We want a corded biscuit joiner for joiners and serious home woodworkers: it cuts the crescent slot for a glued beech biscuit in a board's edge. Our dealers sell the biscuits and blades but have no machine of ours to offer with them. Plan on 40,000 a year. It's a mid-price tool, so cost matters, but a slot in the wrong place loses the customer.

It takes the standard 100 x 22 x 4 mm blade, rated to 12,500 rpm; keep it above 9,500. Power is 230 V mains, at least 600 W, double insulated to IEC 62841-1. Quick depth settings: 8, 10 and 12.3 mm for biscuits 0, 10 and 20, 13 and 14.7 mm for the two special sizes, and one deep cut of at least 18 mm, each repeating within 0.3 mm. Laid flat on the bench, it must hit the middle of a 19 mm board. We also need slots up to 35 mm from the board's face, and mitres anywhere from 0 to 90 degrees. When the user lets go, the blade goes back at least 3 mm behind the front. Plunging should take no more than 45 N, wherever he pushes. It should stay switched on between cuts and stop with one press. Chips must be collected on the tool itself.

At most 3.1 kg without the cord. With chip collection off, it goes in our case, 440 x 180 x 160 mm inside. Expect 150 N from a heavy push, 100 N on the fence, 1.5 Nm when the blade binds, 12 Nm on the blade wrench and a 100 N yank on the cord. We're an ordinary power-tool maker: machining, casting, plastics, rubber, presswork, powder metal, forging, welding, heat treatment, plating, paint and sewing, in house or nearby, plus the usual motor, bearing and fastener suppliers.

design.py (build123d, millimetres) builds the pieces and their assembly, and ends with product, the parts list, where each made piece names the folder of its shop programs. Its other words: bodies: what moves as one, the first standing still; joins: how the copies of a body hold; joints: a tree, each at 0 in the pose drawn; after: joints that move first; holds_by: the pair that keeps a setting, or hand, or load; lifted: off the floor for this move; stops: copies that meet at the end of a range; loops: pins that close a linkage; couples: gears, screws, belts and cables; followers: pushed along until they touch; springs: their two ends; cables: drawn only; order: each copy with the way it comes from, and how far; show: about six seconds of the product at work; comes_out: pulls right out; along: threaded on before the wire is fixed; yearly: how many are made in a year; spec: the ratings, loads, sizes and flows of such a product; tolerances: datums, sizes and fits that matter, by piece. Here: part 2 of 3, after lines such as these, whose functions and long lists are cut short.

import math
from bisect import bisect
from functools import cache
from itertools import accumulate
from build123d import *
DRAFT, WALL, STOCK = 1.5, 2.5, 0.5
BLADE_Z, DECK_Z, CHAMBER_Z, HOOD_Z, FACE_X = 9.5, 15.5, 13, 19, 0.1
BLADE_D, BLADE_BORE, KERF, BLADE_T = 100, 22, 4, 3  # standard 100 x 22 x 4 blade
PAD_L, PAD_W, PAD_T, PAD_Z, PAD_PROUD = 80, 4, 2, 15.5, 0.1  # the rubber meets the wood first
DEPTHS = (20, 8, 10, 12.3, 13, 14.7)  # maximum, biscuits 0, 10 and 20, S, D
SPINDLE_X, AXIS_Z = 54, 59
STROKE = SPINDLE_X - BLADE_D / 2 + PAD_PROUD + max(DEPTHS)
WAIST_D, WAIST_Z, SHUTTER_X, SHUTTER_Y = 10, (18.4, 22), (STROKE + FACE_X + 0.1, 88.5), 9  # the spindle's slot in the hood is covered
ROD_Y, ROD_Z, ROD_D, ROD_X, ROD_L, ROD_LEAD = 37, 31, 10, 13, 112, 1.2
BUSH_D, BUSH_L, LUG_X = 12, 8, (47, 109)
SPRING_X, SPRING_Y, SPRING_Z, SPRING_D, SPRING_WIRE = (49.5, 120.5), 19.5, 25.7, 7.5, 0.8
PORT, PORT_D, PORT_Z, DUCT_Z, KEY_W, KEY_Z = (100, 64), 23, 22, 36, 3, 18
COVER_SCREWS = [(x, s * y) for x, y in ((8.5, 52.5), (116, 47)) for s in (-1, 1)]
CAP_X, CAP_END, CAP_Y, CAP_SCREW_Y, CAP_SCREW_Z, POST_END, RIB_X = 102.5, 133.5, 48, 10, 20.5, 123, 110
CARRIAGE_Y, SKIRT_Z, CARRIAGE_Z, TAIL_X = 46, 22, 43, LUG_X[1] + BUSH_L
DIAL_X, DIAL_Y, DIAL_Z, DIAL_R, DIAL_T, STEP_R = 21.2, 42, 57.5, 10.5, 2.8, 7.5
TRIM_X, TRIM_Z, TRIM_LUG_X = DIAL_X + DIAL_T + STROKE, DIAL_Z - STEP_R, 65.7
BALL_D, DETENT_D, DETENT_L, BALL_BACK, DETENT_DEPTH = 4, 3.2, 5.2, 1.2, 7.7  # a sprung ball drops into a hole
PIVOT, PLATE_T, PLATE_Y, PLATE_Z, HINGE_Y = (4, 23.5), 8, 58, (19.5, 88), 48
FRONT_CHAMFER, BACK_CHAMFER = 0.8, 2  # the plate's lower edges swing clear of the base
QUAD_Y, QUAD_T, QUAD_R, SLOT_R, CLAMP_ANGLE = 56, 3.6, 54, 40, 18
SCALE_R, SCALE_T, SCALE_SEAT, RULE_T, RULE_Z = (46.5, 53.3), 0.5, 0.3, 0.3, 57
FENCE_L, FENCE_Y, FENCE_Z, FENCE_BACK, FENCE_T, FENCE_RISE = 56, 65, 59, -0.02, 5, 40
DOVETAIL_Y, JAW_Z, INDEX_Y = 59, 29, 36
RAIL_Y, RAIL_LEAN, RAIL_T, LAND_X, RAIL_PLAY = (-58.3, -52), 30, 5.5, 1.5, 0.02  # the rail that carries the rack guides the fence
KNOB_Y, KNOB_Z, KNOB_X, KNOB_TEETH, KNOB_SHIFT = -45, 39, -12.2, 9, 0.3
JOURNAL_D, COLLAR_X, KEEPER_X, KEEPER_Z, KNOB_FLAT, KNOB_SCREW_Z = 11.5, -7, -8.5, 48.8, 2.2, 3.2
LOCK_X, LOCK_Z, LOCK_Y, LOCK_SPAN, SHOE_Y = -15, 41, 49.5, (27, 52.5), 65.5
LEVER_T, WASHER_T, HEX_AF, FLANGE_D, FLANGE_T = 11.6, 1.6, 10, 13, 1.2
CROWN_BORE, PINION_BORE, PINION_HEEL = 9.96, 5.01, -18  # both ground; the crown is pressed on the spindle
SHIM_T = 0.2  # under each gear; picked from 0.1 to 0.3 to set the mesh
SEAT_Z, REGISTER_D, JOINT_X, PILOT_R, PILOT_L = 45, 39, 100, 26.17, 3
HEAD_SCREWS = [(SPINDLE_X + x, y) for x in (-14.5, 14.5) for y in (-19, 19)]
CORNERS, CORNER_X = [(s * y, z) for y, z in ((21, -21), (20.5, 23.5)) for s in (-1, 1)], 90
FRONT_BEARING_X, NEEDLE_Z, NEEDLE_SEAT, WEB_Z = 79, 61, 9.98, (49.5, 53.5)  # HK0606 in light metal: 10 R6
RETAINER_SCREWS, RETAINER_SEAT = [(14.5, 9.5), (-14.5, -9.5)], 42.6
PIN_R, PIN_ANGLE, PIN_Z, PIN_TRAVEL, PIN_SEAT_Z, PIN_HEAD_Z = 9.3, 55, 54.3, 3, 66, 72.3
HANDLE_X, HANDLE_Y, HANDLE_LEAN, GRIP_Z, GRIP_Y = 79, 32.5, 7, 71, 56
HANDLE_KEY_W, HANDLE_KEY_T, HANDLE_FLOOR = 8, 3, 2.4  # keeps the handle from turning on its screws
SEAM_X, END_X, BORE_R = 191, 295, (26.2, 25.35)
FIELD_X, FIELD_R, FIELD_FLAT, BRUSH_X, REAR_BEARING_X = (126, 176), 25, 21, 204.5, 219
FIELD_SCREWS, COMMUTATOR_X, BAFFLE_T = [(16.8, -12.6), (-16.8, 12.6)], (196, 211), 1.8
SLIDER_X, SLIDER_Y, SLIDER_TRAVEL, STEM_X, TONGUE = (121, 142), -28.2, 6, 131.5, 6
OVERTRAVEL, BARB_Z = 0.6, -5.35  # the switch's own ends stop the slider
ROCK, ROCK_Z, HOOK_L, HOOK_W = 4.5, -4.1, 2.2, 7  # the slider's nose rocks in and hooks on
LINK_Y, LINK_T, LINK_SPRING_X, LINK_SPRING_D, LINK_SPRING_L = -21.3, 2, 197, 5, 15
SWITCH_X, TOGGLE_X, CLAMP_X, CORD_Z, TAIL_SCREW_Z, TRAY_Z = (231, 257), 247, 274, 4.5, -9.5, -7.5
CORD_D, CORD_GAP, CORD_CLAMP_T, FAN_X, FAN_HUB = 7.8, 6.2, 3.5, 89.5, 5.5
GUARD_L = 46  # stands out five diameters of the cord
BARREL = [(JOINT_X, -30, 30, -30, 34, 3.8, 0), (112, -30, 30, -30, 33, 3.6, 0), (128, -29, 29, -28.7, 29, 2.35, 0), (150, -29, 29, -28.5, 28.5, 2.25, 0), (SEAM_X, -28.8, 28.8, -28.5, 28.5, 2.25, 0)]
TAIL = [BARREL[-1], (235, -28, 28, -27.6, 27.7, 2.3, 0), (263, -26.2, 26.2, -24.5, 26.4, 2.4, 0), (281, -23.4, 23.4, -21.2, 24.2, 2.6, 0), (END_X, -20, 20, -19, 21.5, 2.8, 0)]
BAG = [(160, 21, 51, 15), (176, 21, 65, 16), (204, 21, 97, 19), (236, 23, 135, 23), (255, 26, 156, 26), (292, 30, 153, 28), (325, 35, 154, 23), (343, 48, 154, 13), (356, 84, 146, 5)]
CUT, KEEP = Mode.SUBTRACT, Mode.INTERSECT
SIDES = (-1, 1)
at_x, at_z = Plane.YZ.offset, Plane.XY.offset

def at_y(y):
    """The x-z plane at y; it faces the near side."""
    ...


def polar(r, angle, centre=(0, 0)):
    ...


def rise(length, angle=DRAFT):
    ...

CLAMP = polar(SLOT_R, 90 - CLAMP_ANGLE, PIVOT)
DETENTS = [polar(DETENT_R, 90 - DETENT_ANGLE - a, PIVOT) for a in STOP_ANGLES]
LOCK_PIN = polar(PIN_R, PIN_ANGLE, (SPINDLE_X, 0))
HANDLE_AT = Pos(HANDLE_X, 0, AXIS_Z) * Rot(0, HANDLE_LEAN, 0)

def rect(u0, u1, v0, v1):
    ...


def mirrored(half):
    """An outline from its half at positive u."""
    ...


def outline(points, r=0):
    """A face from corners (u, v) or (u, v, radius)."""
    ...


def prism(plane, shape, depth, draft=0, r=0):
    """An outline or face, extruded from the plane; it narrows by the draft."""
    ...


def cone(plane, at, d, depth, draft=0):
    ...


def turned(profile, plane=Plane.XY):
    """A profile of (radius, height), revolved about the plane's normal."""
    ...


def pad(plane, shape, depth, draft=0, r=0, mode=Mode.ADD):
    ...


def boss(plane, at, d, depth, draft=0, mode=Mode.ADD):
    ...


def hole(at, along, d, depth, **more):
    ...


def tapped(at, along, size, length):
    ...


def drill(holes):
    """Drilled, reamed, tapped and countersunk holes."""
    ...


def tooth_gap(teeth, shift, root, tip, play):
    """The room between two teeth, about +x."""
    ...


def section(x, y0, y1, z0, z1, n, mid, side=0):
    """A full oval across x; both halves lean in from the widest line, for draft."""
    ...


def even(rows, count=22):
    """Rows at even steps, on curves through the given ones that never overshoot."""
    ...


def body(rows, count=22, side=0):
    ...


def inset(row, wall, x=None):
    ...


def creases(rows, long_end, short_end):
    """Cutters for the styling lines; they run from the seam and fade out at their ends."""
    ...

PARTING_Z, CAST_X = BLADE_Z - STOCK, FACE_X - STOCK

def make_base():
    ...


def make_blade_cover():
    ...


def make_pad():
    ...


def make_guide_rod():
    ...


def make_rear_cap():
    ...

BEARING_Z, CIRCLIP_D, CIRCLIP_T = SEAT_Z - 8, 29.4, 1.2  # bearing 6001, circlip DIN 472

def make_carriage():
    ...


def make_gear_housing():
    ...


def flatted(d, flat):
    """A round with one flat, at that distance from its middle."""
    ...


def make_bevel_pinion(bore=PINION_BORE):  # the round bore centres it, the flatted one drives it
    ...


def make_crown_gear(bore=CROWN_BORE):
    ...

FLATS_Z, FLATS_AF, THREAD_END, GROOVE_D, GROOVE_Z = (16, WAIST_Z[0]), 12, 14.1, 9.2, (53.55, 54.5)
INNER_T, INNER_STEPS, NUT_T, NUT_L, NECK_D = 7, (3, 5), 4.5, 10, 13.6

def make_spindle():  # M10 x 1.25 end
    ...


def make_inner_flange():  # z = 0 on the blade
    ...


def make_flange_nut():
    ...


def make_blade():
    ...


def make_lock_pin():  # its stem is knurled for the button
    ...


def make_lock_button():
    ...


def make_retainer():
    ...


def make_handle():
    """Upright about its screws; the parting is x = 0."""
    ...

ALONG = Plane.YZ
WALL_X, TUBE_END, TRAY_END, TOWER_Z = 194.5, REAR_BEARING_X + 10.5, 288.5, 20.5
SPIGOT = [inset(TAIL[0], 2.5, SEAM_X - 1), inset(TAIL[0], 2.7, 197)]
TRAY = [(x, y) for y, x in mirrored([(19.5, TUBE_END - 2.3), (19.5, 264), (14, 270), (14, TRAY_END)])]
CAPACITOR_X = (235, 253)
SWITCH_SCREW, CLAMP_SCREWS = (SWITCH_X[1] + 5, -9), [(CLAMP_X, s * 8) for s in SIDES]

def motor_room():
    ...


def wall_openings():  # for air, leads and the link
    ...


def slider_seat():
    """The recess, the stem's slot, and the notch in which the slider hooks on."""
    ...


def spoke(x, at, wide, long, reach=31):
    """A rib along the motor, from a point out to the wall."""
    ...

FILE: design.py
@cache
def make_motor_housing():
    flare = body([(JOINT_X - 1, -26.8, 26.8, -27.2, 31.2, 3.8, 0), (112, -26.3, 26.3, -26.9, 29.9, 3.6, 0), (134, -24.5, 24.5, -24.5, 24.5, 2, 0)], 10)
    (x0, x1), seat = FIELD_X, JOINT_X + PILOT_L + BAFFLE_T + 0.1  # ribs seat the baffle, and hold the field by its flats, its round and its end
    bore = turned([(0, seat), (FIELD_R + 0.4, seat), (FIELD_R, x0), (FIELD_R, x1), (0, x1)], ALONG)
    ribs = [prism(at_x(x0), rect(s * (FIELD_FLAT + 0.15), s * 28, t * 5.6, t * 7.6), WALL_X + 1 - x0) for s in SIDES for t in SIDES]
    ribs += [prism(at_x(seat), rect(s * 9.3, s * 10.7, t * 20.6, t * 33), WALL_X + 1 - seat, -0.5) - bore for s in SIDES for t in SIDES]
    posts = [cone(at_x(JOINT_X - 2), at, 7.6, 40, -0.5) for at in CORNERS]  # with the lands, they bear on the gear housing's spigot
    lands = [spoke(JOINT_X - 2, (y, z), wide, 40) for y, z, wide in ((-20, 0, 10), (20, 0, 10), *[(0.7 * y, 0.7 * z, 3) for y, z in CORNERS[2:]])]
    bridge = turned([(0, 196), (16, 196), (15.7, REAR_BEARING_X - 1), (13.6, REAR_BEARING_X + 1), (13.5, TUBE_END), (0, TUBE_END)], ALONG)
    bridge -= [prism(Plane.XY, rect(190, REAR_BEARING_X - 2.5, s * 7.7, s * 20), t * 18, -1) for s in SIDES for t in SIDES]  # open at the sides: the air runs over the commutator
    drafted_end = lambda x: prism(at_y(40), [(180, -30), (x - 0.5, -30), (x, 0), (x - 0.5, 30), (180, 30)], 80)
    with BuildPart() as p:
        add(body(BARREL, 30))
        add(list(creases(BARREL, 127, 141)), mode=CUT)
        for t in SIDES:
            pad(at_y(-26), rect(SLIDER_X[0] + 2, SLIDER_X[1], t * 6.6, t * 12.4), 3.8, 25, 2.5)  # guards of the slider
        add(body(SPIGOT, 2) & drafted_end(SPIGOT[1][0]))
        add(bridge & drafted_end(TUBE_END))  # carries the brushes and the rear bearing
        for t in SIDES:
            pad(Plane.XY, rect(196, BRUSH_X + 6.6, -7.2, 7.2), t * TOWER_Z, 1)  # brush towers
            for s in SIDES:
                pad(Plane.XY, rect(196, TUBE_END, s * 17.3, s * 19.5), t * 3.5, 1)  # side rails
        pad(Plane.XY, TRAY, TRAY_Z - WALL, 1)
        pad(Plane.XY, [(x, y) for y, x in mirrored([(17.3, TUBE_END + 0.2), (17.3, 263), (11.8, 269), (11.8, TRAY_END - 2.3)])], TRAY_Z, 1, 1, CUT)
        add([motor_room() - ribs, flare - ribs - posts - lands], mode=CUT)
        for at in FIELD_SCREWS:
            boss(at_x(x1), at, 7.4, WALL_X + 1 - x1, -0.5)
            add(spoke(x1 + 1, at, 4.2, WALL_X - x1, 26))
            boss(at_x(x1), at, 2.85, 17, 0.3, CUT)
        add(wall_openings() + [slider_seat()], mode=CUT)
        for y, z in CORNERS:
            boss(at_x(JOINT_X), (y, z), 3.15, 14.5, 0.3, CUT)
            boss(at_x(JOINT_X + 14), (0.985 * y, 0.985 * z), 2, 7 if z > 0 else 9.3, 0.5, CUT)  # cores the post behind the screw
        pad(at_z(-22), rect(BRUSH_X - 3.96, BRUSH_X + 3.96, -4.46, 4.46), 44, mode=CUT)
        pad(at_z(TRAY_Z), rect(CAPACITOR_X[0] - 1.8, CAPACITOR_X[1] + 1.8, -0.9, 12.8), 3)  # seat of the capacitor
        pad(at_z(TRAY_Z), rect(CAPACITOR_X[0] - 0.2, CAPACITOR_X[1] + 0.2, 0.8, 11.2), 3, r=0.5, mode=CUT)
        pad(at_z(TRAY_Z), rect(CLAMP_X - 1.1, CLAMP_X + 1.1, -6, 6), CORD_Z - CORD_GAP / 2 - TRAY_Z, 1)  # saddle of the cord
        boss(at_x(279), (0, TAIL_SCREW_Z), 6.8, END_X - 2.3 - 279, 0.6)
        boss(at_x(END_X), (0, TAIL_SCREW_Z), 2.45, -14.5, 0.3, CUT)
        for at, top in [(SWITCH_SCREW, 2), *[(at, CORD_Z + CORD_GAP / 2) for at in CLAMP_SCREWS]]:
            boss(at_z(TRAY_Z), at, 6.6, top - TRAY_Z, 1)
            boss(at_z(top), at, 2.45, max(TRAY_Z - top, -12), 0.3, CUT)
    return p.part


def tail_body(wall=0.0):
    """The rear cover's outside, or its room."""
    first, *middle, last = TAIL
    r = 6 - wall
    end = [inset(last, wall + r - u - 0.24 * (6 - v - (6 - r)), END_X - 6 + v) for u, v in (polar(r, a) for a in (0, 25, 50, 72, 90))]
    rows = [inset(first, wall, SEAM_X - bool(wall)), *[inset(m, wall) for m in middle], *end]
    return body(rows, 34)


def intake_slots(s):
    return [prism(at_y(s * 34), rect(x0, x1, z - 1.6, z + 1.6), s * 19, 1, 1) for z, last in ((8, 285), (0, 286), (-8, 284)) for x0, x1 in ((246, 264), (267, last))]


@cache
def make_rear_cover():
    ribs = [prism(at_x(268), rect(-32, -23.7, t * 1.7, t * 4.7), -68, 0.5) for t in SIDES]  # guide the link and keep its spring in
    with BuildPart() as p:
        add(tail_body())
        add(list(creases(TAIL, 284, 281)), mode=CUT)
        add(tail_body(2.3) - ribs, mode=CUT)
        add(intake_slots(-1) + intake_slots(1), mode=CUT)
        boss(at_x(END_X + 1), (0, CORD_Z), 14.9, -5, 1, CUT)
        boss(at_x(END_X + 1), (0, TAIL_SCREW_Z), 3.4, -5, 1, CUT)
    return p.part


def make_cord_guard():
    with BuildPart() as p:
        add(turned([(4, 0), (8.6, 0), (8.6, 4.2), (7.3, 4.2), (6.4, GUARD_L, 0.8), (4, GUARD_L)]))
    return p.part


def make_cord_clamp():
    with BuildPart() as p:
        pad(Plane.XY, rect(-3.8, 3.8, -11.8, 11.8), CORD_CLAMP_T, 1, 3.5)
        for _, y in CLAMP_SCREWS:
            boss(Plane.XY, (0, y), 3.3, CORD_CLAMP_T, 1, CUT)
    return p.part


def make_fan():
    first = math.degrees(math.atan2(*RETAINER_SCREWS[0][::-1]))
    with BuildPart() as p:
        add(turned([(4.96, 0), (7.5, 0), (7.5, 2), (22.5, 2), (22.5, 3.8), (7.5, 3.8), (7.5, FAN_HUB), (4.96, FAN_HUB)]))
        for k in range(16):
            if k % 8:
                pad(at_z(3.8).rotated((0, 0, first + 22.5 * k)), rect(12, 22.3, -0.75, 0.75), 8.7, 1)
        for at in RETAINER_SCREWS:  # the retainer's screws and their key go through here
            boss(at_z(3.8), at, 7, -1.8, 1, CUT)
    return p.part


def make_baffle():
    with BuildPart() as p:
        add(turned([(17.4, 0), (25.4, 0), (25.3, BAFFLE_T), (19.1, BAFFLE_T), (19, 7), (17.5, 7)]))
        ears = prism(Plane.XY, mirrored([(9, -26.6), (16.7, -25.2), (15.6, 28.8), (9, 30.1)]), BAFFLE_T)  # close the housing above and below, and key it
        add(ears - cone(Plane.XY, (0, 0), 44, BAFFLE_T))
    return p.part


def make_insulator():  # shields the rear bearing from the commutator; z = 0 against the bearing
    long = REAR_BEARING_X - COMMUTATOR_X[1]
    with BuildPart() as p:
        add(turned([(4.48, 0), (5.35, 0), (5.4, 1), (10.5, 1), (10.5, 2.2), (5.9, 2.2), (5.8, long), (4.48, long)]))
    return p.part


def nose_relief():
    """Room under the slider's nose to rock in; the hook stands in it."""
    tip = SLIDER_X[0] - STEM_X - TONGUE
    return prism(at_y(10), [(0, 0), (tip - 1, 0), (tip - 1, rise(1 - tip, ROCK))], 20) - prism(Plane.XY, rect(tip - 2, tip + HOOK_L, -HOOK_W / 2, HOOK_W / 2), 3)


def make_slider():
    """z = 0 on the housing; the stem is at the origin."""
    x0, x1 = (x - STEM_X for x in SLIDER_X)
    with BuildPart() as p:
        pad(Plane.XY, [(x0, -7.5, 1), (x1, -7.5, 4), (x1, 7.5, 4), (x0, 7.5, 1)], 7, 3)
        pad(at_y(10), [(x0 - 1, 3), (x0 + 2.2, 7, 1.2), (x0 + 6, 3.8, 6), (x1 - 3, 4.4, 8), (x1 + 1, 3), (x1 + 1, 9), (x0 - 1, 9)], 20, mode=CUT)
        for k in range(4):
            pad(at_y(10), [(k * 1.8 - 2, 3.4), (k * 1.8 - 1.2, 4.8), (k * 1.8 - 2.8, 4.8)], 20, mode=CUT)  # grip
        pad(Plane.XY, rect(x0 - TONGUE, x0 + 2, -7.4, 7.4), 2.6, 3, 1)  # tongue over the slot
        add(nose_relief(), mode=CUT)
        pad(Plane.XY, rect(x0 + 1.8, -4.2, -5.5, 5.5), 2, 3, 0.8, CUT)
        for s in SIDES:  # two barbed legs snap into the link
            pad(at_x(-3), [(s * y, z) for y, z in ((0.65, 0.5), (2, 0.5), (2, BARB_Z), (2.5, BARB_Z), (2.5, -5.7), (1.8, -6.7), (0.75, -6.7))], 6)
    return p.part


def barb_room():
    return prism(Plane.XY, rect(-3.3, 3.3, -2.8, 2.8), 1.95)


def make_link():
    """z = 0 is its face toward the field; the slider's stem is at the origin."""
    fork, seat, window = TOGGLE_X - STEM_X, LINK_SPRING_X - STEM_X, LINK_SPRING_D / 2 + 0.1
    with BuildPart() as p:
        pad(Plane.XY, rect(-8, fork + 6, -4.15, 4.15), LINK_T, r=1)
        pad(Plane.XY, rect(-8, 8, -5.35, 5.35), 3.8, 1, 1)
        pad(Plane.XY, rect(-3.15, 3.15, -2.05, 2.05), 4, mode=CUT)
        add(barb_room(), mode=CUT)
        pad(Plane.XY, rect(seat - 1, seat + LINK_SPRING_L, -window, window), LINK_T, mode=CUT)
        pad(Plane.XY, rect(fork - 2.08, fork + 2.08, -0.5, 5), LINK_T, mode=CUT)
    return p.part


def make_field():
    x0, x1 = FIELD_X
    with BuildPart() as p:
        boss(at_x(x0), (0, 0), 2 * FIELD_R, x1 - x0)
        pad(at_x(x0), rect(-FIELD_FLAT, FIELD_FLAT, -30, 30), x1 - x0, mode=KEEP)
        pad(at_x(x0), rect(-17, 17, -9, 9), x1 - x0, r=3, mode=CUT)
        for t in SIDES:  # coil heads
            add(prism(at_x(x0 - 12), rect(-13, 13, t * 8, t * 23), 12, r=3) & cone(at_x(x0 - 12), (0, 0), 44, 12))
            add(prism(at_x(x1), rect(-13, 13, t * 8, t * 19.5), 10, r=3) & cone(at_x(x1), (0, 0), 44, 10))
        boss(at_x(x0 - 12), (0, 0), 31, 80, mode=CUT)
        for at in FIELD_SCREWS:
            boss(at_x(x0), at, 3.9, x1 - x0, mode=CUT)
    return p.part


def make_armature():  # its shaft is insulated, and knurled under the fan
    (x0, x1), (c0, c1) = FIELD_X, COMMUTATOR_X
    with BuildPart() as p:
        add(turned([(0, 62.6), (2, 62.6), (2, 67.5), (2.5, 67.5), (2.5, FRONT_BEARING_X + 0.3), (4, FRONT_BEARING_X + 0.3), (4, FRONT_BEARING_X + 7), (5, FRONT_BEARING_X + 7), (5, FAN_X + FAN_HUB), (6, FAN_X + FAN_HUB), (6, 111), (13.5, 113, 4), (14, x0), (15, x0), (15, x1), (14, x1), (13.5, 189, 4), (8, 191), (8, c0), (11, c0), (11, c1), (4.5, c1), (4.5, REAR_BEARING_X), (3.5, REAR_BEARING_X), (3.5, REAR_BEARING_X + 5.8), (0, REAR_BEARING_X + 5.8)], ALONG))
        pad(at_x(66), rect(-3, 3, 2, 3), SPINDLE_X - PINION_HEEL + 0.5 - 66, mode=CUT)
    return p.part

def make_brush():  # the carbon fills the holder, and a spiral spring beside it bears on its end; the rear cover keeps the holder in
    with BuildPart() as p:
        pad(at_z(12.3), rect(-4, 4, -4.5, 4.5), 12.9)
        boss(at_y(1.5), (10.2, 20), 7, 3)
        pad(at_z(22.5), rect(0, 10.2, -1.4, 1.4), 0.8)
        pad(at_z(TOWER_Z), rect(-5.5, 5.5, -6, 6), 1)
        add(prism(at_z(9), rect(-3, 3, -3.5, 3.5), 4) - cone(at_x(-5), (0, 0), 22, 10))
    return p.part


def make_bearing_bush():
    with BuildPart() as p:
        add(turned([(9.4, 0), (11.12, 0), (11.12, 7.5), (7, 7.5), (7, 6), (9.4, 6)]))
    return p.part


def make_switch():
    with BuildPart() as p:
        pad(at_z(TRAY_Z), rect(*SWITCH_X, -17, -1), 15)
        pad(at_z(2), rect(SWITCH_X[1], SWITCH_SCREW[0] + 3.5, -12.5, -5.5), 2)
        boss(at_z(2), SWITCH_SCREW, 3.2, 2, mode=CUT)
        pad(at_y(-17), rect(TOGGLE_X - 2 - SLIDER_TRAVEL, TOGGLE_X + 2, -0.25, 4.25), -5, mode=CUT)
    return p.part


def make_switch_toggle():
    return prism(at_y(-12), rect(TOGGLE_X - 2, TOGGLE_X + 2, -0.2, 4.2), 5) + cone(at_y(-17), (TOGGLE_X, 2), 4, 6.5)


def make_plug():  # CEE 7/17
    with BuildPart() as p:
        add(turned([(0, -22), (5, -22), (6.5, 0), (12, 6, 4), (14, 24), (18.4, 24), (18.4, 36), (0, 36)]))
        for s in SIDES:
            add(Pos(0, s * 9.5, 36) * turned([(0, 0), (2.4, 0), (2.4, 19, 2), (0, 19)]))
    return p.part


def make_capacitor():
    return prism(at_z(TRAY_Z), rect(*CAPACITOR_X, 1, 11), 15, r=0.5)


# Fence
SCALE_Y = SCALE_SEAT - QUAD_Y - QUAD_T
PLATE_HOLES = [*[hole((PIVOT[0], s * HINGE_Y, PIVOT[1]), (0, -s, 0), 3.8, 13, ream=3.99) for s in SIDES],
               *[hole((x, SCALE_Y, z), (0, 1, 0), DETENT_D, 4.5) for x, z in DETENTS]]
RACK_Y, GROOVE_X, GROOVE_Y = KNOB_Y - KNOB_TEETH / 2 - KNOB_SHIFT, 5.2, -38.5


def arc_band(r0, r1, a0, a1, round_ends=False):
    """A band about the pivot between two angles from upright."""
    spot = lambda r, a: (*polar(r, 90 - a, PIVOT), 0)
    arcs = [Edge.make_three_point_arc(spot(r, a0), spot(r, (a0 + a1) / 2), spot(r, a1)) for r in (r0, r1)]
    over = math.degrees((r1 - r0) / (r0 + r1))
    ends = [Edge.make_three_point_arc(spot(r0, a), spot((r0 + r1) / 2, a + s * over), spot(r1, a)) if round_ends else Edge.make_line(spot(r0, a), spot(r1, a)) for a, s in ((a0, -1), (a1, 1))]
    return Face(Wire(arcs + ends))


def rail_flank(x):
    """Where the rail's 60 degree dovetail lies at x."""
    return RAIL_Y[0] + rise(x, RAIL_LEAN)


def rail_groove(stock=0.0):
    return prism(at_z(27), [(-1, rail_flank(-1) - stock), (RAIL_T, rail_flank(RAIL_T) - stock), (RAIL_T + 0.6 * stock, -62), (-1, -62)], 65)


@cache
def plate_casting():
    (z0, z1), front, thick = PLATE_Z, at_x(-STOCK), PLATE_T + STOCK
    sector = Face(Wire.make_circle(QUAD_R, Plane((*PIVOT, 0)))) & outline([(6.2, 28.2), (9.6, 28.2), (9.6, 20), (19, 18.8), (30, 2), (70, 2), (70, 90), (6.2, 90)])
    rack = [(RACK_Y + dy, KNOB_Z + math.pi * k + dz) for k in range(-1, 14) for dy, dz in ((-1.2, -1.13), (0.75, -0.42), (0.75, 0.42), (-1.2, 1.13))]
    with BuildPart() as p:
        pad(front, mirrored([(HINGE_Y, z0), (HINGE_Y, 28, 1), (PLATE_Y, 28), (PLATE_Y, z1, 1.5)]), thick, DRAFT)
        pad(at_y(HINGE_Y), [(PLATE_T - BACK_CHAMFER, z0), (PLATE_T, z0 + BACK_CHAMFER), (PLATE_T, z0)], 2 * HINGE_Y, mode=CUT)
        pad(at_y(STOCK - QUAD_Y + rise(50, 1)), sector, QUAD_T + STOCK + rise(50, 1), 2)
        pad(at_z(0), [(PLATE_T, STOCK - QUAD_Y + rise(50, 1)), (58.5, STOCK - QUAD_Y), (58.5, -50), (PLATE_T, -50)], 90, mode=CUT)
        for a in (27, 64, 102):  # ribs of the quadrant
            pad(at_y(-QUAD_Y - QUAD_T), [polar(r, 90 - a + w, PIVOT) for r, w in ((18, -6.5), (31, -4.5), (31, 4.5), (18, 6.5))], 1.2, 40)
        pad(at_y(-QUAD_Y - QUAD_T - 0.1), arc_band(SLOT_R - 3.3, SLOT_R + 3.3, CLAMP_ANGLE + 0.25, CLAMP_ANGLE + 89.75, True), -6, DRAFT, mode=CUT)
        pad(at_y(SCALE_Y), arc_band(SCALE_R[0] - 0.1, QUAD_R + 1, CLAMP_ANGLE - 6.1, CLAMP_ANGLE + 94.1), 1, mode=CUT)  # seat of the scale
        add(rail_groove(STOCK), mode=CUT)
        pad(at_z(0), [(0, DOVETAIL_Y), (4.5, DOVETAIL_Y - 4.5), (9, 54.3), (9, 62), (0, 62)], 90, mode=CUT)
        pad(front, rect(-22.5, 22.5, 33, 64.5), thick, 2, 2, CUT)  # sight window
        for k in range(7):  # flutes
            y = 45.5 - 13 * k
            pad(front, rect(y - 4.6, y + 4.6, 68 if abs(y) < 26 else 33, 85.5), 0.8 + STOCK, 20, 0.8, CUT)
        for y0, y1, low in ((26, 51, 31), (-35.5, -26, 31), (-23, 23, 68)):  # cored from behind
            pad(at_x(PLATE_T), rect(y0, y1, low, 84.5), -4.3, 3, 2, CUT)
        pad(at_x(PLATE_T), rect(-37, 37, 15, 29.5), -6.2, 3, 2, CUT)  # the pins are driven through into this pocket
        pad(at_x(2), rect(-SHUTTER_Y - 1, SHUTTER_Y + 1, 15, 28), -3, 3, 1.5, CUT)  # lets the carriage's tongue pass
        pad(front, rect(RAIL_Y[1] + STOCK, GROOVE_Y, JAW_Z, 90), LAND_X + STOCK, 1, mode=CUT)  # takes the fence's tongue
        pad(at_x(LAND_X), [(GROOVE_Y - 0.1, 32), (RACK_Y - 1.2, 32), *rack, (RACK_Y - 1.2, 90), (GROOVE_Y - 0.1, 90)], GROOVE_X - LAND_X, 1, mode=CUT)
        pad(at_x(6), [(0.5 - QUAD_Y - QUAD_T, RULE_Z), (-QUAD_Y - QUAD_T - 0.1, RULE_Z + 0.6), (-QUAD_Y - QUAD_T - 0.1, RULE_Z - 0.6)], 3, 3, mode=CUT)  # index of the height scale
        pad(at_x(-1), [(0, z1 - 0.7), (0.8, z1 + 0.1), (-0.8, z1 + 0.1)], 10, mode=CUT)  # index
    return p.part


def make_angle_plate():
    with BuildPart() as p:
        add(plate_casting())
        pad(at_x(PLATE_T), rect(-QUAD_Y, -50, 0, 90), 55, mode=CUT)
        pad(Plane.YZ, rect(-70, 70, 0, 95), -1, mode=CUT)  # face and rail are milled
        pad(at_x(LAND_X), rect(RAIL_Y[1], RAIL_Y[1] + 3, 25, 95), -2, mode=CUT)
        add(rail_groove(), mode=CUT)
        pad(at_y(70), [(-1, PLATE_Z[1] - 2), (2, PLATE_Z[1] + 1), (-1, PLATE_Z[1] + 1)], 140, mode=CUT)  # chamfered top
        pad(at_y(HINGE_Y), [(0, PLATE_Z[0] + FRONT_CHAMFER), (FRONT_CHAMFER, PLATE_Z[0]), (0, PLATE_Z[0])], 2 * HINGE_Y, mode=CUT)
        drill(PLATE_HOLES)
    return p.part


def angle_scale_outline():
    """A tick every 5 degrees, longer every 15."""
    # the ticks are notches through which the bright casting shows
    (inner, outer), first = SCALE_R, 90 - CLAMP_ANGLE
    ticks = [(r, first - 5 * k + w) for k in range(19) for low in [outer - (1.8 if k % 3 else 3.4)] for r, w in ((outer, 0.5), (low, 0.5), (low, -0.5), (outer, -0.5))]
    return [polar(r, a, PIVOT) for r, a in [(outer, first + 6), *ticks, (outer, first - 94), *[(inner, first - 94 + 4 * k) for k in range(26)]]]


def make_angle_scale():
    with BuildPart() as p:
        pad(Plane.XY, angle_scale_outline(), SCALE_T)
    return p.part


def height_scale_outline():
    """A tick every millimetre, longer every 5 and 10."""
    # notches, as on the angle scale
    wide, top = 3.4, FENCE_RISE + 0.8
    ticks = [(x, k + z) for k in range(FENCE_RISE + 1) for low in [2.6 if k % 5 else 2 if k % 10 else 1.4] for x, z in ((wide, -0.2), (low, -0.2), (low, 0.2), (wide, 0.2))]
    return [(0, top), (0, -0.8), (wide, -0.8), *ticks, (wide, top)]


def make_height_scale():
    with BuildPart() as p:
        pad(Plane.XY, height_scale_outline(), RULE_T)
    return p.part


FENCE_FRONT = FENCE_BACK - FENCE_T
FENCE_HOLES = [hole((COLLAR_X, KNOB_Y, KNOB_Z), (1, 0, 0), JOURNAL_D - 0.1, 9, ream=JOURNAL_D + 0.08), tapped((KEEPER_X, KNOB_Y, KEEPER_Z), (1, 0, 0), 3, 11.2), hole((LOCK_X, 57, LOCK_Z), (0, -1, 0), 6.6, 9)]


def fence_window():
    return prism(at_z(PARTING_Z), rect(-25, -9.5, -8, 8), 8.5, 3, 3)


def blade_recess():  # the blade runs out under the lowered fence
    return cone(at_z(PARTING_Z), (SPINDLE_X - STROKE, 0), BLADE_D + 4, KERF / 2 + 0.9 + STOCK, 5) & prism(at_x(FENCE_BACK), rect(-60, 60, 0, 20), -30)


def pad_relief():  # the fence passes over the anti-slip pad
    return prism(at_x(FENCE_BACK), rect(-PAD_L / 2 - 1, PAD_L / 2 + 1, BLADE_Z + 2, PAD_Z + PAD_W / 2 + 1), -PAD_PROUD - 0.4, 5)


@cache
def fence_casting():
    back, low = at_x(FENCE_BACK), BLADE_Z - 3
    with BuildPart() as p:
        pad(back, [(-FENCE_Y, low), (57, low), (57, 53.2), (61.5, 53.2), (61.5, FENCE_Z, 1.5), (-FENCE_Y, FENCE_Z, 1.5)], -FENCE_T, 1)
        pad(back, mirrored([(FENCE_Y, low), (FENCE_Y, 16, 1.2), (60.5, 16, 1.2), (60, 14.2)]), -FENCE_L, 1)  # foot with its rims
        pad(at_y(57), [(-1, 13), (-10, 13), (-10, 14), (-5.6, 14.6, 4), (FENCE_FRONT + 0.05, 20), (-1, 20)], 119)
        pad(at_y(70), [(FENCE_FRONT - 0.1, FENCE_Z - 1.3), (FENCE_FRONT + 1.3, FENCE_Z + 0.1), (FENCE_FRONT - 0.1, FENCE_Z + 0.1)], 140, mode=CUT)  # chamfered top
        crescent = Face(Wire([Edge.make_three_point_arc((-4, -56), (-28, 0), (-4, 56)), Edge.make_line((-4, 56), (-4, -56))]))
        pad(at_z(12.5).rotated((0, -DRAFT, 0)), crescent, 3.2, 20)
        pad(at_x(-30), mirrored([(4, 13.8), (11.4, 17)]), 20.5, 1, mode=CUT)  # dish round the window
        for s in SIDES:
            gusset = prism(at_x(FENCE_FRONT + 1), rect(s * 13.5, s * 16.9, 11, 44), -21, DRAFT)
            add(gusset - prism(at_y(30), [(-4.5, 43), (-22, 24.5), (-25, 13), (-30, 13), (-30, 50), (-4.5, 50)], 60))
            pad(at_z(0), [(-FENCE_L - 1, s * 60.5), (-FENCE_L + 3, s * 65), (-FENCE_L - 1, s * 65)], 20, mode=CUT)
        for y, x in ((-INDEX_Y, -47), (0, -27), (INDEX_Y, -47)):  # index lines
            pad(at_x(-FENCE_L - 1), [(y, 12.5), (y + 1.2, 14.5), (y - 1.2, 14.5)], FENCE_L + 1 + x, mode=CUT)
        boss(at_x(FENCE_FRONT), (KNOB_Y, KNOB_Z), 18.4, KNOB_X + 0.2 - FENCE_FRONT, DRAFT)
        pad(at_x(FENCE_FRONT), rect(KNOB_Y - 4.2, KNOB_Y + 4.2, KNOB_Z + 5, KEEPER_Z + 3.6), KEEPER_X - FENCE_FRONT, DRAFT, 1)
        pad(at_x(KNOB_X), rect(KNOB_Y - 3.9, KNOB_Y + 3.9, KNOB_Z, KEEPER_Z + 4.5), KEEPER_X - KNOB_X, 3, mode=CUT)
        boss(at_x(KNOB_X), (KNOB_Y, KNOB_Z), 15.2, COLLAR_X - KNOB_X, 3, CUT)
        boss(at_x(COLLAR_X), (KNOB_Y, KNOB_Z), JOURNAL_D - 0.7, FENCE_BACK - COLLAR_X, 3, CUT)
        add(prism(back, rect(LOCK_Y - 0.9, 57, *LOCK_SPAN), -25, 1) & lock_side())
        pad(back, [(-FENCE_Y, 11), (-59.5, 11), (-59.5, JAW_Z), (-56.9, JAW_Z), (-56.9, FENCE_Z), (-FENCE_Y, FENCE_Z, 1.5)], 5, 1)  # jaw
        pad(back, rect(RAIL_Y[1] - 0.4, -42, JAW_Z, FENCE_Z), LAND_X - 0.2, 1)  # tongue: with the jaw it embraces the rail
        pad(at_y(-59), [(0, 10.5), (5.5, 19.5), (5.5, 10.5)], 7, mode=CUT)
        pad(at_z(PARTING_Z), rect(-60, 10, -70, 70), -5, mode=CUT)
        add([fence_window(), blade_recess(), pad_relief()], mode=CUT)
    return p.part


def lock_side():
    """The side view of the clamp's lug and shoe."""
    z0, z1 = LOCK_SPAN
    return prism(at_y(70), [(6, z0 - 1), (6, z1 + 1), (-24.8, z1 - 1, 9), (-24.8, z0 + 1, 9)], 25)


JAW_Y, TONGUE_Y = rail_flank(FENCE_BACK) - RAIL_PLAY, RAIL_Y[1] + RAIL_PLAY


def make_fence():
    with BuildPart() as p:
        add(fence_casting())
        pad(at_z(BLADE_Z), rect(-60, 10, -70, 70), -1, mode=CUT)  # foot, jaw and tongue are milled
        pad(at_z(20), [(FENCE_BACK, JAW_Y), (FENCE_BACK + 4, JAW_Y + rise(4, RAIL_LEAN)), (FENCE_BACK + 4, TONGUE_Y), (FENCE_BACK, TONGUE_Y)], 45, mode=CUT)
        pad(at_x(FENCE_FRONT), rect(45, LOCK_Y, 22, 60), -25, mode=CUT)
        drill(FENCE_HOLES)
    return p.part


SHOE_HOLE = tapped((LOCK_X, SHOE_Y, LOCK_Z), (0, -1, 0), 6, 9.5)


def shoe_casting():
    heel = 57 - rise(22, 1)
    profile = [(-26, heel), (-21.5, heel), (-21, 58.2), (0.8, 58.2), (4.2, DOVETAIL_Y - 4.2), (6, DOVETAIL_Y - 4.2), (6, SHOE_Y + 1), (-26, SHOE_Y + 1)]
    z0, z1 = LOCK_SPAN
    with BuildPart() as p:
        pad(at_y(54), [(5.2, z0 + 0.5, 1), (5.2, z1, 1), (-24.8, z1, 9), (-24.8, z0, 9)], 54 - SHOE_Y, DRAFT)
        pad(at_z(20), profile, 40, mode=KEEP)
    return p.part


def make_clamp_shoe():
    with BuildPart() as p:
        add(shoe_casting())
        drill([SHOE_HOLE])
    return p.part


def pinion_teeth():
    root, tip = KNOB_TEETH / 2 + KNOB_SHIFT - 1.1, KNOB_TEETH / 2 + KNOB_SHIFT + 0.9
    gap = tooth_gap(KNOB_TEETH, KNOB_SHIFT, root, tip + 0.2, 0.15)
    return Face(Wire.make_circle(tip)) - [gap.rotate(Axis.Z, 360 * k / KNOB_TEETH) for k in range(KNOB_TEETH)]


def knob_seat(play=0.0):
    return Rot(0, 0, 180) * flatted(7 + 2 * play, KNOB_FLAT + play)


def make_height_pinion():  # z = 0 on the angle plate
    with BuildPart() as p:
        pad(at_z(0.2), pinion_teeth(), 0.1 - GROOVE_X)
        boss(at_z(0.2), (0, 0), JOURNAL_D, -COLLAR_X - 0.2)
        boss(at_z(-COLLAR_X), (0, 0), 14.4, COLLAR_X - KEEPER_X - 0.2)
        pad(at_z(-COLLAR_X), knob_seat(), COLLAR_X - KNOB_X + 5.6)
    return p.part


KNOB_HOLE = tapped((-10.5, 0, KNOB_SCREW_Z), (1, 0, 0), 3, 9.5)


def knob_moulding():
    with BuildPart() as p:
        add(turned([(0, 0), (10.5, 0), (10.35, 8, 0.6), (8.3, 8), (7.8, 7.5), (0, 7.7)]))
        for k in range(30):
            pad(at_z(8.2).rotated((0, 0, 12 * k)), [(9.55, 0), (11, -1), (11, 1)], -7.4, 0.8, mode=CUT)
        add(turned([(5.2, 0), (8.1, 0), (7.95, 5.6), (5.35, 5.6)]) - prism(Plane.XY, rect(-9, -4, -2.7, 2.7), 6, -1), mode=CUT)
        pad(Plane.XY, knob_seat(0.06), 5.6, mode=CUT)
    return p.part


def make_height_knob():
    with BuildPart() as p:
        add(knob_moulding())
        drill([KNOB_HOLE])
    return p.part


def hexagon(af):
    return [polar(af / math.sqrt(3), 60 * k) for k in range(6)]


def lever_rooms():
    return [prism(Plane.XY, [(8.5, 2.9), (8.5, -4.6), (20, -3.3), (20, -1.2)], 6.5, 1, 0.8), prism(Plane.XY, hexagon(HEX_AF + 0.3), LEVER_T, 0.6), cone(Plane.XY, (0, 0), FLANGE_D + 0.5, FLANGE_T, 1)]


def make_lock_lever():
    arm = [(0, 8.4), (22, 0.6, 20), (30.5, 1.8, 8), (39, -0.4, 0.7), (39, -2.6, 0.7), (29.5, -2.4, 8), (22, -5.6, 25), (0, -8.4)]
    with BuildPart() as p:
        boss(Plane.XY, (0, 0), 17.5, LEVER_T, 1)
        pad(Plane.XY, arm, 10.5, 1)
        pad(at_z(10.5), [(9, 8), (9.3, -4.8), (21, -3.4), (25, -1.8), (25, 8)], -1.5, 10, 0.8, CUT)
        for k in range(4):
            pad(at_z(11), [(31 + 2 * k, -1.7), (30.2 + 2 * k, -3.4), (31.8 + 2 * k, -3.4)], -10, 0.7, mode=CUT)  # grip
        add(lever_rooms(), mode=CUT)
    return p.part


BOLT_L, BOLT_HEAD, BOLT_GROOVE = 17, 14.4, (LEVER_T + 0.2, LEVER_T + 1.25)


def make_clamp_bolt():  # M6; z = 0 under the head
    g0, g1 = BOLT_GROOVE
    with BuildPart() as p:
        add(turned([(0, -BOLT_L), (2.4, -BOLT_L), (3, 0.6 - BOLT_L), (3, 0), (FLANGE_D / 2, 0), (FLANGE_D / 2, FLANGE_T), (4.9, FLANGE_T), (4.9, g0), (4, g0), (4, g1), (4.9, g1), (4.9, BOLT_HEAD), (0, BOLT_HEAD)]))
        pad(Plane.XY, hexagon(HEX_AF), LEVER_T - 0.6)
        pad(at_z(BOLT_HEAD), hexagon(5), -4, mode=CUT)
    return p.part


def make_depth_dial():  # a step for each depth
    with BuildPart() as p:
        boss(Plane.XY, (0, 0), 2 * DIAL_R, DIAL_T + max(DEPTHS) - min(DEPTHS), 1)
        for k, depth in enumerate(DEPTHS):
            turn = (0, 0, 60 * k - 90)
            if depth > min(DEPTHS):
                pad(at_z(16).rotated(turn), [(-0.6, 0), (15, -9), (15, 9)], DIAL_T + max(DEPTHS) - depth - 16, 1, mode=CUT)
        boss(at_z(1), (0, 0), 9.6, 8.6, 1)
        boss(at_z(16), (0, 0), 11, -6.4, 1, CUT)
        boss(at_z(9.6), (0, 0), 6.3, -9.6, 0.5, CUT)
        for k, depth in enumerate(DEPTHS):  # detent holes
            boss(Plane.XY, polar(STEP_R, 60 * k - 90), DETENT_D, min(1 + max(DEPTHS) - depth, 7), 1.5, CUT)
    return p.part


# Dust
CUFF_X, CUFF_L, CUFF_TAPER, STUB_Z = 44, 14, 0.6, 10.8


def nozzle_cores():
    mitre = prism(at_y(20), [(-16, -10), (10, 16), (-16, 16)], 40)
    mitre = Pos(-1, 0, 1) * mitre
    return cone(at_x(64), (0, 0), 21.4, -76.7, 0.5) - mitre, cone(at_z(-26), (0, 0), 18.8, 26, 0.7) - mitre


def make_nozzle():  # 25 mm dust port; two barbed fingers snap under the deck
    neck = PORT_D / 2 - rise(PORT_Z - CHAMBER_Z) - 0.1
    stub = [(0, STUB_Z), (neck - 0.4, STUB_Z), (neck, 11.6), (neck, CHAMBER_Z), (PORT_D / 2 - 0.1, PORT_Z), (12.4, PORT_Z), (12.4, PORT_Z + 2), (11.5, PORT_Z + 2), (11.5, DUCT_Z - 1), (0, DUCT_Z - 1)]
    barb = [(0, STUB_Z), (neck - 0.4, STUB_Z), (neck + 0.7, CHAMBER_Z - 0.6), (neck + 0.7, CHAMBER_Z - 0.2), (0, CHAMBER_Z - 0.2)]
    end = at_z(STUB_Z - DUCT_Z)
    with BuildPart() as p:
        boss(at_x(-15), (0, 0), 25, CUFF_X + 15)
        boss(at_x(CUFF_X), (0, 0), 25, 19, CUFF_TAPER)
        add(turned([(r, z - DUCT_Z) for r, z in stub]))
        add(turned([(r, z - DUCT_Z) for r, z in barb]) & prism(end, rect(-3, 3, -15, 15), 5))
        for s in SIDES:
            pad(end, rect(s * 3, s * 4.5, -15, 15), 9.5, mode=CUT)
        pad(at_z(KEY_Z - DUCT_Z), rect(10.5, 14.2, -KEY_W / 2, KEY_W / 2), 6.5)
        for s in SIDES:
            pad(at_y(s * 13), [(-18.5, -14), (-14.7, -14), (-14.7, -3.9), (7.5, 18.3), (-18.5, 18.3)], s * 13, 1, mode=CUT)
        add(list(nozzle_cores()), mode=CUT)
    return p.part


def make_bag_collar():  # stretches over the nozzle
    with BuildPart() as p:
        add(turned([(12.7, 0), (15, 0), (15, 2), (14, 2), (13.85, CUFF_L), (12.1 - rise(CUFF_L, CUFF_TAPER), CUFF_L), (12.1, 1.5)]))
    return p.part


def bag_body(wall=0.0):
    """The bag's outside, or its room, which runs on past both ends."""
    rows = list(even([(x, z0, z1, -t, t, 2, 0) for x, z0, z1, t in BAG], 30))
    for k, (before, row, after) in enumerate(zip(rows[:1] + rows, rows[:], rows[1:] + rows[-1:])):
        low, high, side = (wall * math.hypot(1, (k > 0) * (after[i] - before[i]) / (after[0] - before[0])) for i in (1, 2, 4))
        rows[k] = (row[0] + wall * (k == 29) / 4, row[1] + low, row[2] - high, row[3] + side, row[4] - side, 2, 0)
    return Solid.make_loft([section(*r) for r in rows]) + Solid.extrude(Face(section(*rows[0])), (-CUFF_L - wall, 0, 0))

@cache
def bag_panel(side):
    half = prism(Plane.XY, rect(100, 400, 0, 200), side * 50)
    with BuildPart() as p:
        add(bag_body())
        add(half, mode=KEEP)
        add(bag_body(1), mode=CUT)
    return p.part


def make_near_panel():
    return bag_panel(1)


def make_far_panel():
    return bag_panel(-1)


def make_zip():
    x, z0, z1, t = BAG[-1]
    with BuildPart() as p:
        extrude(Face(section(x, z0, z1, -t, t, 2, 0)), 1, (1, 0, 0))
        pad(at_x(x + 1), rect(z0 + 6, z1 - 6, -1.5, 1.5), 1)
        pad(at_x(x + 1), rect(z0 + 6, z0 + 16, -2.5, 2.5), 2.5, r=1)
    return p.part


# Standard parts
def ring(bore, outside, wide):
    return turned(rect(bore / 2, outside / 2, 0, wide))


def bearing(bore, outside, wide):
    split = bore + 0.32 * (outside - bore)
    return ring(bore, split, wide), ring(split + 0.6, outside, wide)


def screw(d, length, head_d, head_h, socket=0, point=0.0):
    tip = point or 0.12 * d
    with BuildPart() as p:
        add(turned([(0, -length), (d * (0.1 if point else 0.38), -length), (d / 2, tip - length), (d / 2, 0), (head_d / 2, 0), (head_d / 2, head_h, head_h * (0.1 if socket else 0.55)), (0, head_h)]))
        if socket:
            pad(at_z(head_h), hexagon(socket), -0.55 * head_h, mode=CUT)
        else:
            for turn in (0, 90):
                pad(at_z(head_h).rotated((0, 0, turn)), rect(-0.5 * d, 0.5 * d, -0.1 * d, 0.1 * d), -0.5 * head_h, mode=CUT)
    return p.part


def nut(thick):  # M4
    return prism(Plane.XY, hexagon(7), thick) - cone(Plane.XY, (0, 0), 4, thick)


def sunk_screw():
    return turned([(0, -16), (1.6, -16), (2, -15.6), (2, -2.48), (4.48, 0), (0, 0)]) - prism(Plane.XY, hexagon(2.5), -1.8)


def set_screw(d, length):
    return turned([(0, -length), (0.38 * d, -length), (d / 2, 0.12 * d - length), (d / 2, 0), (0, 0)]) - prism(Plane.XY, hexagon(d / 2), -0.7 * d)


def shoulder_screw():  # ISO 7379, 6 x 10
    return turned([(0, -9.5), (2.5, -9.5), (2.5, 0), (3, 0), (3, 10), (5, 10), (5, 14.5), (0, 14.5)]) - prism(at_z(14.5), hexagon(3), -2.5)


def clip(groove, outside, thick):
    return ring(groove, outside, thick) - prism(Plane.XY, [(0, -0.38 * groove), (outside, -0.6 * groove), (outside, 0.6 * groove), (0, 0.38 * groove)], thick)


def coil(outside, wire, length):
    return ring(outside - 2 * wire, outside, length)


def facing(at, way, turn=0):
    """A place with its z along way, turned about it."""
    across = (1, 0, 0) if way[0] == 0 else (0, 1, 0)
    return Plane(at, across, way).location * Rot(0, 0, turn)


X, Y, Z, FORWARD, NEAR, DOWN = (1, 0, 0), (0, 1, 0), (0, 0, 1), (-1, 0, 0), (0, -1, 0), (0, 0, -1)
MOTOR, PLUG = Pos(0, 0, AXIS_Z), (318, 128, 18.4)
ANGLE_LOCK_AT, HEIGHT_LOCK_AT = (CLAMP[0], -QUAD_Y - QUAD_T, CLAMP[1]), (LOCK_X, LOCK_Y, LOCK_Z)
LOCKS = [facing(ANGLE_LOCK_AT, NEAR, -42), facing(HEIGHT_LOCK_AT, NEAR, 149)]
BALLS = [facing((DIAL_X, DIAL_Y, TRIM_Z), X), facing((DETENTS[0][0], -QUAD_Y, DETENTS[0][1]), NEAR)]  # z = 0 on the face with the holes
SPRING_L, LINK_SPRING_AT = SPRING_X[1] - SPRING_X[0], (LINK_SPRING_X, LINK_Y - LINK_T / 2, AXIS_Z)


def on_axis(x, turn=0):
    return facing((x, 0, AXIS_Z), X, turn)


if __name__ == "__main__":
    front_in, front_out = bearing(8, 22, 7)
    rear_in, rear_out = bearing(7, 19, 6)
    main_in, main_out = bearing(12, 28, 8)
    rod, bush, spring = make_guide_rod(), ring(ROD_D + 0.04, BUSH_D, BUSH_L), coil(SPRING_D, SPRING_WIRE, SPRING_L)
    lever, bolt, brush = make_lock_lever(), make_clamp_bolt(), make_brush()
    small_screw = screw(2.9, 13, 5.5, 2.4, point=2.3)
    bag = Plane((0, PORT[1], 0), X, NEAR).location
    assembly = Compound(children=[
        Location() * make_base(),  # Base-1
        Location() * make_blade_cover(),  # Blade cover-1
        *[facing((x, y, 0.1), DOWN) * sunk_screw() for x, y in COVER_SCREWS],  # Cover screw
        facing((-PAD_PROUD, 0, PAD_Z), X) * make_pad(),  # Anti-slip pad-1
        *[facing((ROD_X, s * ROD_Y, ROD_Z), X) * rod for s in SIDES],  # Guide rod
        *[facing((SPRING_X[0], s * SPRING_Y, SPRING_Z), X) * spring for s in SIDES],  # Return spring
        Location() * make_rear_cap(),  # Rear cap-1
        *[facing((CAP_END, s * CAP_SCREW_Y, CAP_SCREW_Z), X) * screw(4, 20, 7, 4, 3) for s in SIDES],  # Cap screw
        facing((DIAL_X, DIAL_Y, DIAL_Z), X) * make_depth_dial(),  # Depth dial-1
        facing((DIAL_X - 0.2, DIAL_Y, DIAL_Z), X) * shoulder_screw(),  # Dial screw-1
        *[place * Pos(0, 0, -BALL_BACK) * Solid.make_sphere(BALL_D / 2) for place in BALLS],  # Detent ball
        *[place * Pos(0, 0, -DETENT_DEPTH) * coil(3.9, 0.45, DETENT_L) for place in BALLS],  # Detent spring
        Location() * make_carriage(),  # Carriage-1
        *[facing((x, s * ROD_Y, ROD_Z), X) * bush for s in SIDES for x in LUG_X],  # Guide bush
        facing((TRIM_X + 20, DIAL_Y, TRIM_Z), X) * set_screw(4, 20),  # Trim screw-1
        facing((TRIM_LUG_X, DIAL_Y, TRIM_Z), X) * nut(2),  # Trim nut-1
        *[facing((x, y, CARRIAGE_Z - 3), DOWN) * screw(4, 12, 7, 4, 3) for x, y in HEAD_SCREWS],  # Carriage screw
        Pos(SPINDLE_X, 0, BEARING_Z) * main_out,  # Spindle bearing outer-1
        Pos(SPINDLE_X, 0, BEARING_Z) * main_in,  # Spindle bearing inner-1
        Pos(SPINDLE_X, 0, SEAT_Z) * (ring(24.5, CIRCLIP_D, CIRCLIP_T) - Pos(14, 0, 0) * Box(8, 5, 4)),  # Bearing circlip-1
        Pos(SPINDLE_X, 0, 0) * make_spindle(),  # Spindle-1
        Pos(SPINDLE_X, 0, SEAT_Z) * ring(10.05, 16, SHIM_T),  # Crown shim-1
        Pos(SPINDLE_X, 0, AXIS_Z) * make_crown_gear(),  # Crown gear-1
        Pos(SPINDLE_X, 0, GROOVE_Z[0] + 0.4) * (Solid.make_torus(GROOVE_D / 2 + 0.4, 0.4) - Pos(-5, 0, 0) * Box(3, 2, 2)),  # Gear clip-1
        Pos(SPINDLE_X, 0, BLADE_Z + BLADE_T / 2) * make_inner_flange(),  # Inner flange-1
        Pos(SPINDLE_X, 0, BLADE_Z) * make_blade(),  # Blade-1
        Pos(SPINDLE_X, 0, BLADE_Z - BLADE_T / 2 - NUT_T) * make_flange_nut(),  # Flange nut-1
        Location() * make_gear_housing(),  # Gear housing-1
        Pos(SPINDLE_X, 0, NEEDLE_Z) * ring(6.04, 10, 6),  # Needle bearing-1
        Pos(*LOCK_PIN, PIN_Z) * make_lock_pin(),  # Lock pin-1
        Pos(*LOCK_PIN, PIN_HEAD_Z) * make_lock_button(),  # Lock button-1
        Pos(*LOCK_PIN, PIN_SEAT_Z) * coil(5.8, 0.45, PIN_HEAD_Z - PIN_SEAT_Z),  # Lock spring-1
        on_axis(FRONT_BEARING_X) * front_out,  # Front bearing outer-1
        on_axis(FRONT_BEARING_X) * front_in,  # Front bearing inner-1
        on_axis(FRONT_BEARING_X + 7) * make_retainer(),  # Bearing retainer-1
        *[facing((FRONT_BEARING_X + 8.5, y, AXIS_Z + z), X) * screw(3, 8, 5.5, 3, 2.5) for y, z in RETAINER_SCREWS],  # Retainer screw
        on_axis(FRONT_BEARING_X - SHIM_T) * ring(5.05, 10, SHIM_T),  # Pinion shim-1
        Plane((SPINDLE_X, 0, AXIS_Z), Z, FORWARD).location * make_bevel_pinion(),  # Bevel pinion-1
        on_axis(63.1) * nut(3.2),  # Pinion nut-1
        MOTOR * make_armature(),  # Armature-1
        on_axis(FAN_X) * make_fan(),  # Fan-1
        facing((REAR_BEARING_X, 0, AXIS_Z), FORWARD) * make_insulator(),  # Insulating washer-1
        on_axis(REAR_BEARING_X) * rear_out,  # Rear bearing outer-1
        on_axis(REAR_BEARING_X) * rear_in,  # Rear bearing inner-1
        on_axis(REAR_BEARING_X) * make_bearing_bush(),  # Bearing bush-1
        MOTOR * make_motor_housing(),  # Motor housing-1
        *[facing((CORNER_X, y, AXIS_Z + z), FORWARD) * screw(3.9, 22, 7.4, 3.2, point=3.1) for y, z in CORNERS],  # Housing screw
        MOTOR * make_field(),  # Field-1
        *[facing((FIELD_X[0], y, AXIS_Z + z), FORWARD) * screw(3.5, 60, 6.6, 2.9, point=2.8) for y, z in FIELD_SCREWS],  # Field screw
        on_axis(JOINT_X + PILOT_L) * make_baffle(),  # Baffle-1
        *[facing((BRUSH_X, 0, AXIS_Z), way) * brush for way in (Z, DOWN)],  # Brush
        facing((STEM_X, SLIDER_Y - 0.1, AXIS_Z), NEAR) * make_slider(),  # Slider-1
        facing((STEM_X, LINK_Y, AXIS_Z), NEAR) * make_link(),  # Switch link-1
        facing(LINK_SPRING_AT, X) * coil(LINK_SPRING_D, 0.5, LINK_SPRING_L),  # Link spring-1
        MOTOR * make_switch(),  # Switch-1
        MOTOR * make_switch_toggle(),  # Switch toggle-1
        Pos(*SWITCH_SCREW, AXIS_Z + 4) * screw(2.9, 9.5, 5.5, 2.4, point=2.3),  # Switch screw-1
        MOTOR * make_capacitor(),  # Capacitor-1
        Pos(CLAMP_X, 0, AXIS_Z + CORD_Z + CORD_GAP / 2) * make_cord_clamp(),  # Cord clamp-1
        *[Pos(x, y, AXIS_Z + CORD_Z + CORD_GAP / 2 + CORD_CLAMP_T) * small_screw for x, y in CLAMP_SCREWS],  # Clamp screw
        facing((TRAY_END, 0, AXIS_Z + CORD_Z), X) * make_cord_guard(),  # Cord guard-1
        MOTOR * make_rear_cover(),  # Rear cover-1
        facing((END_X, 0, AXIS_Z + TAIL_SCREW_Z), X) * small_screw,  # Tail screw-1
        HANDLE_AT * make_handle(),  # Handle-1
        *[facing((HANDLE_X, s * (HANDLE_Y + HANDLE_FLOOR), AXIS_Z), (0, s, 0)) * ring(8.4, 16, WASHER_T) for s in SIDES],  # Handle washer
        *[facing((HANDLE_X, s * (HANDLE_Y + HANDLE_FLOOR + WASHER_T), AXIS_Z), (0, s, 0)) * screw(8, 14, 13, 8, 6) for s in SIDES],  # Handle screw
        Location() * make_angle_plate(),  # Angle plate-1
        *[facing((PIVOT[0], s * PLATE_Y, PIVOT[1]), (0, -s, 0)) * turned([(0, 0), (1.6, 0), (2, 0.4), (2, 19.6), (1.6, 20), (0, 20)]) for s in SIDES],  # Pivot pin
        at_y(SCALE_Y).location * make_angle_scale(),  # Angle scale-1
        Location() * make_fence(),  # Fence-1
        facing((0.1, -FENCE_Y, RULE_Z - FENCE_RISE), NEAR) * make_height_scale(),  # Height scale-1
        Location() * make_clamp_shoe(),  # Clamp shoe-1
        facing((0, KNOB_Y, KNOB_Z), FORWARD, 180) * make_height_pinion(),  # Height pinion-1
        facing((KNOB_X, KNOB_Y, KNOB_Z), FORWARD, 180) * make_height_knob(),  # Height knob-1
        facing((KNOB_X - KNOB_SCREW_Z, KNOB_Y + KNOB_FLAT + 8, KNOB_Z), Y) * set_screw(3, 8),  # Knob screw-1
        facing((KEEPER_X, KNOB_Y, KEEPER_Z), FORWARD) * ring(3.2, 7, 0.5),  # Pinion washer-1
        facing((KEEPER_X - 0.5, KNOB_Y, KEEPER_Z), FORWARD) * screw(3, 8, 5.5, 3, 2.5),  # Pinion screw-1
        *[place * ring(6.4, 12, WASHER_T) for place in LOCKS],  # Clamp washer
        *[place * Pos(0, 0, WASHER_T) * bolt for place in LOCKS],  # Clamp bolt
        *[place * Pos(0, 0, WASHER_T + 0.1) * lever for place in LOCKS],  # Lock lever
        *[place * Pos(0, 0, WASHER_T + BOLT_GROOVE[0]) * Rot(0, 0, turn) * clip(8, 16, 1) for place, turn in zip(LOCKS, (-48, 0))],  # Lever clip
        Pos(*PORT, DUCT_Z) * make_nozzle(),  # Dust nozzle-1
        facing((PORT[0] + CUFF_X, PORT[1], DUCT_Z), X) * make_bag_collar(),  # Bag collar-1
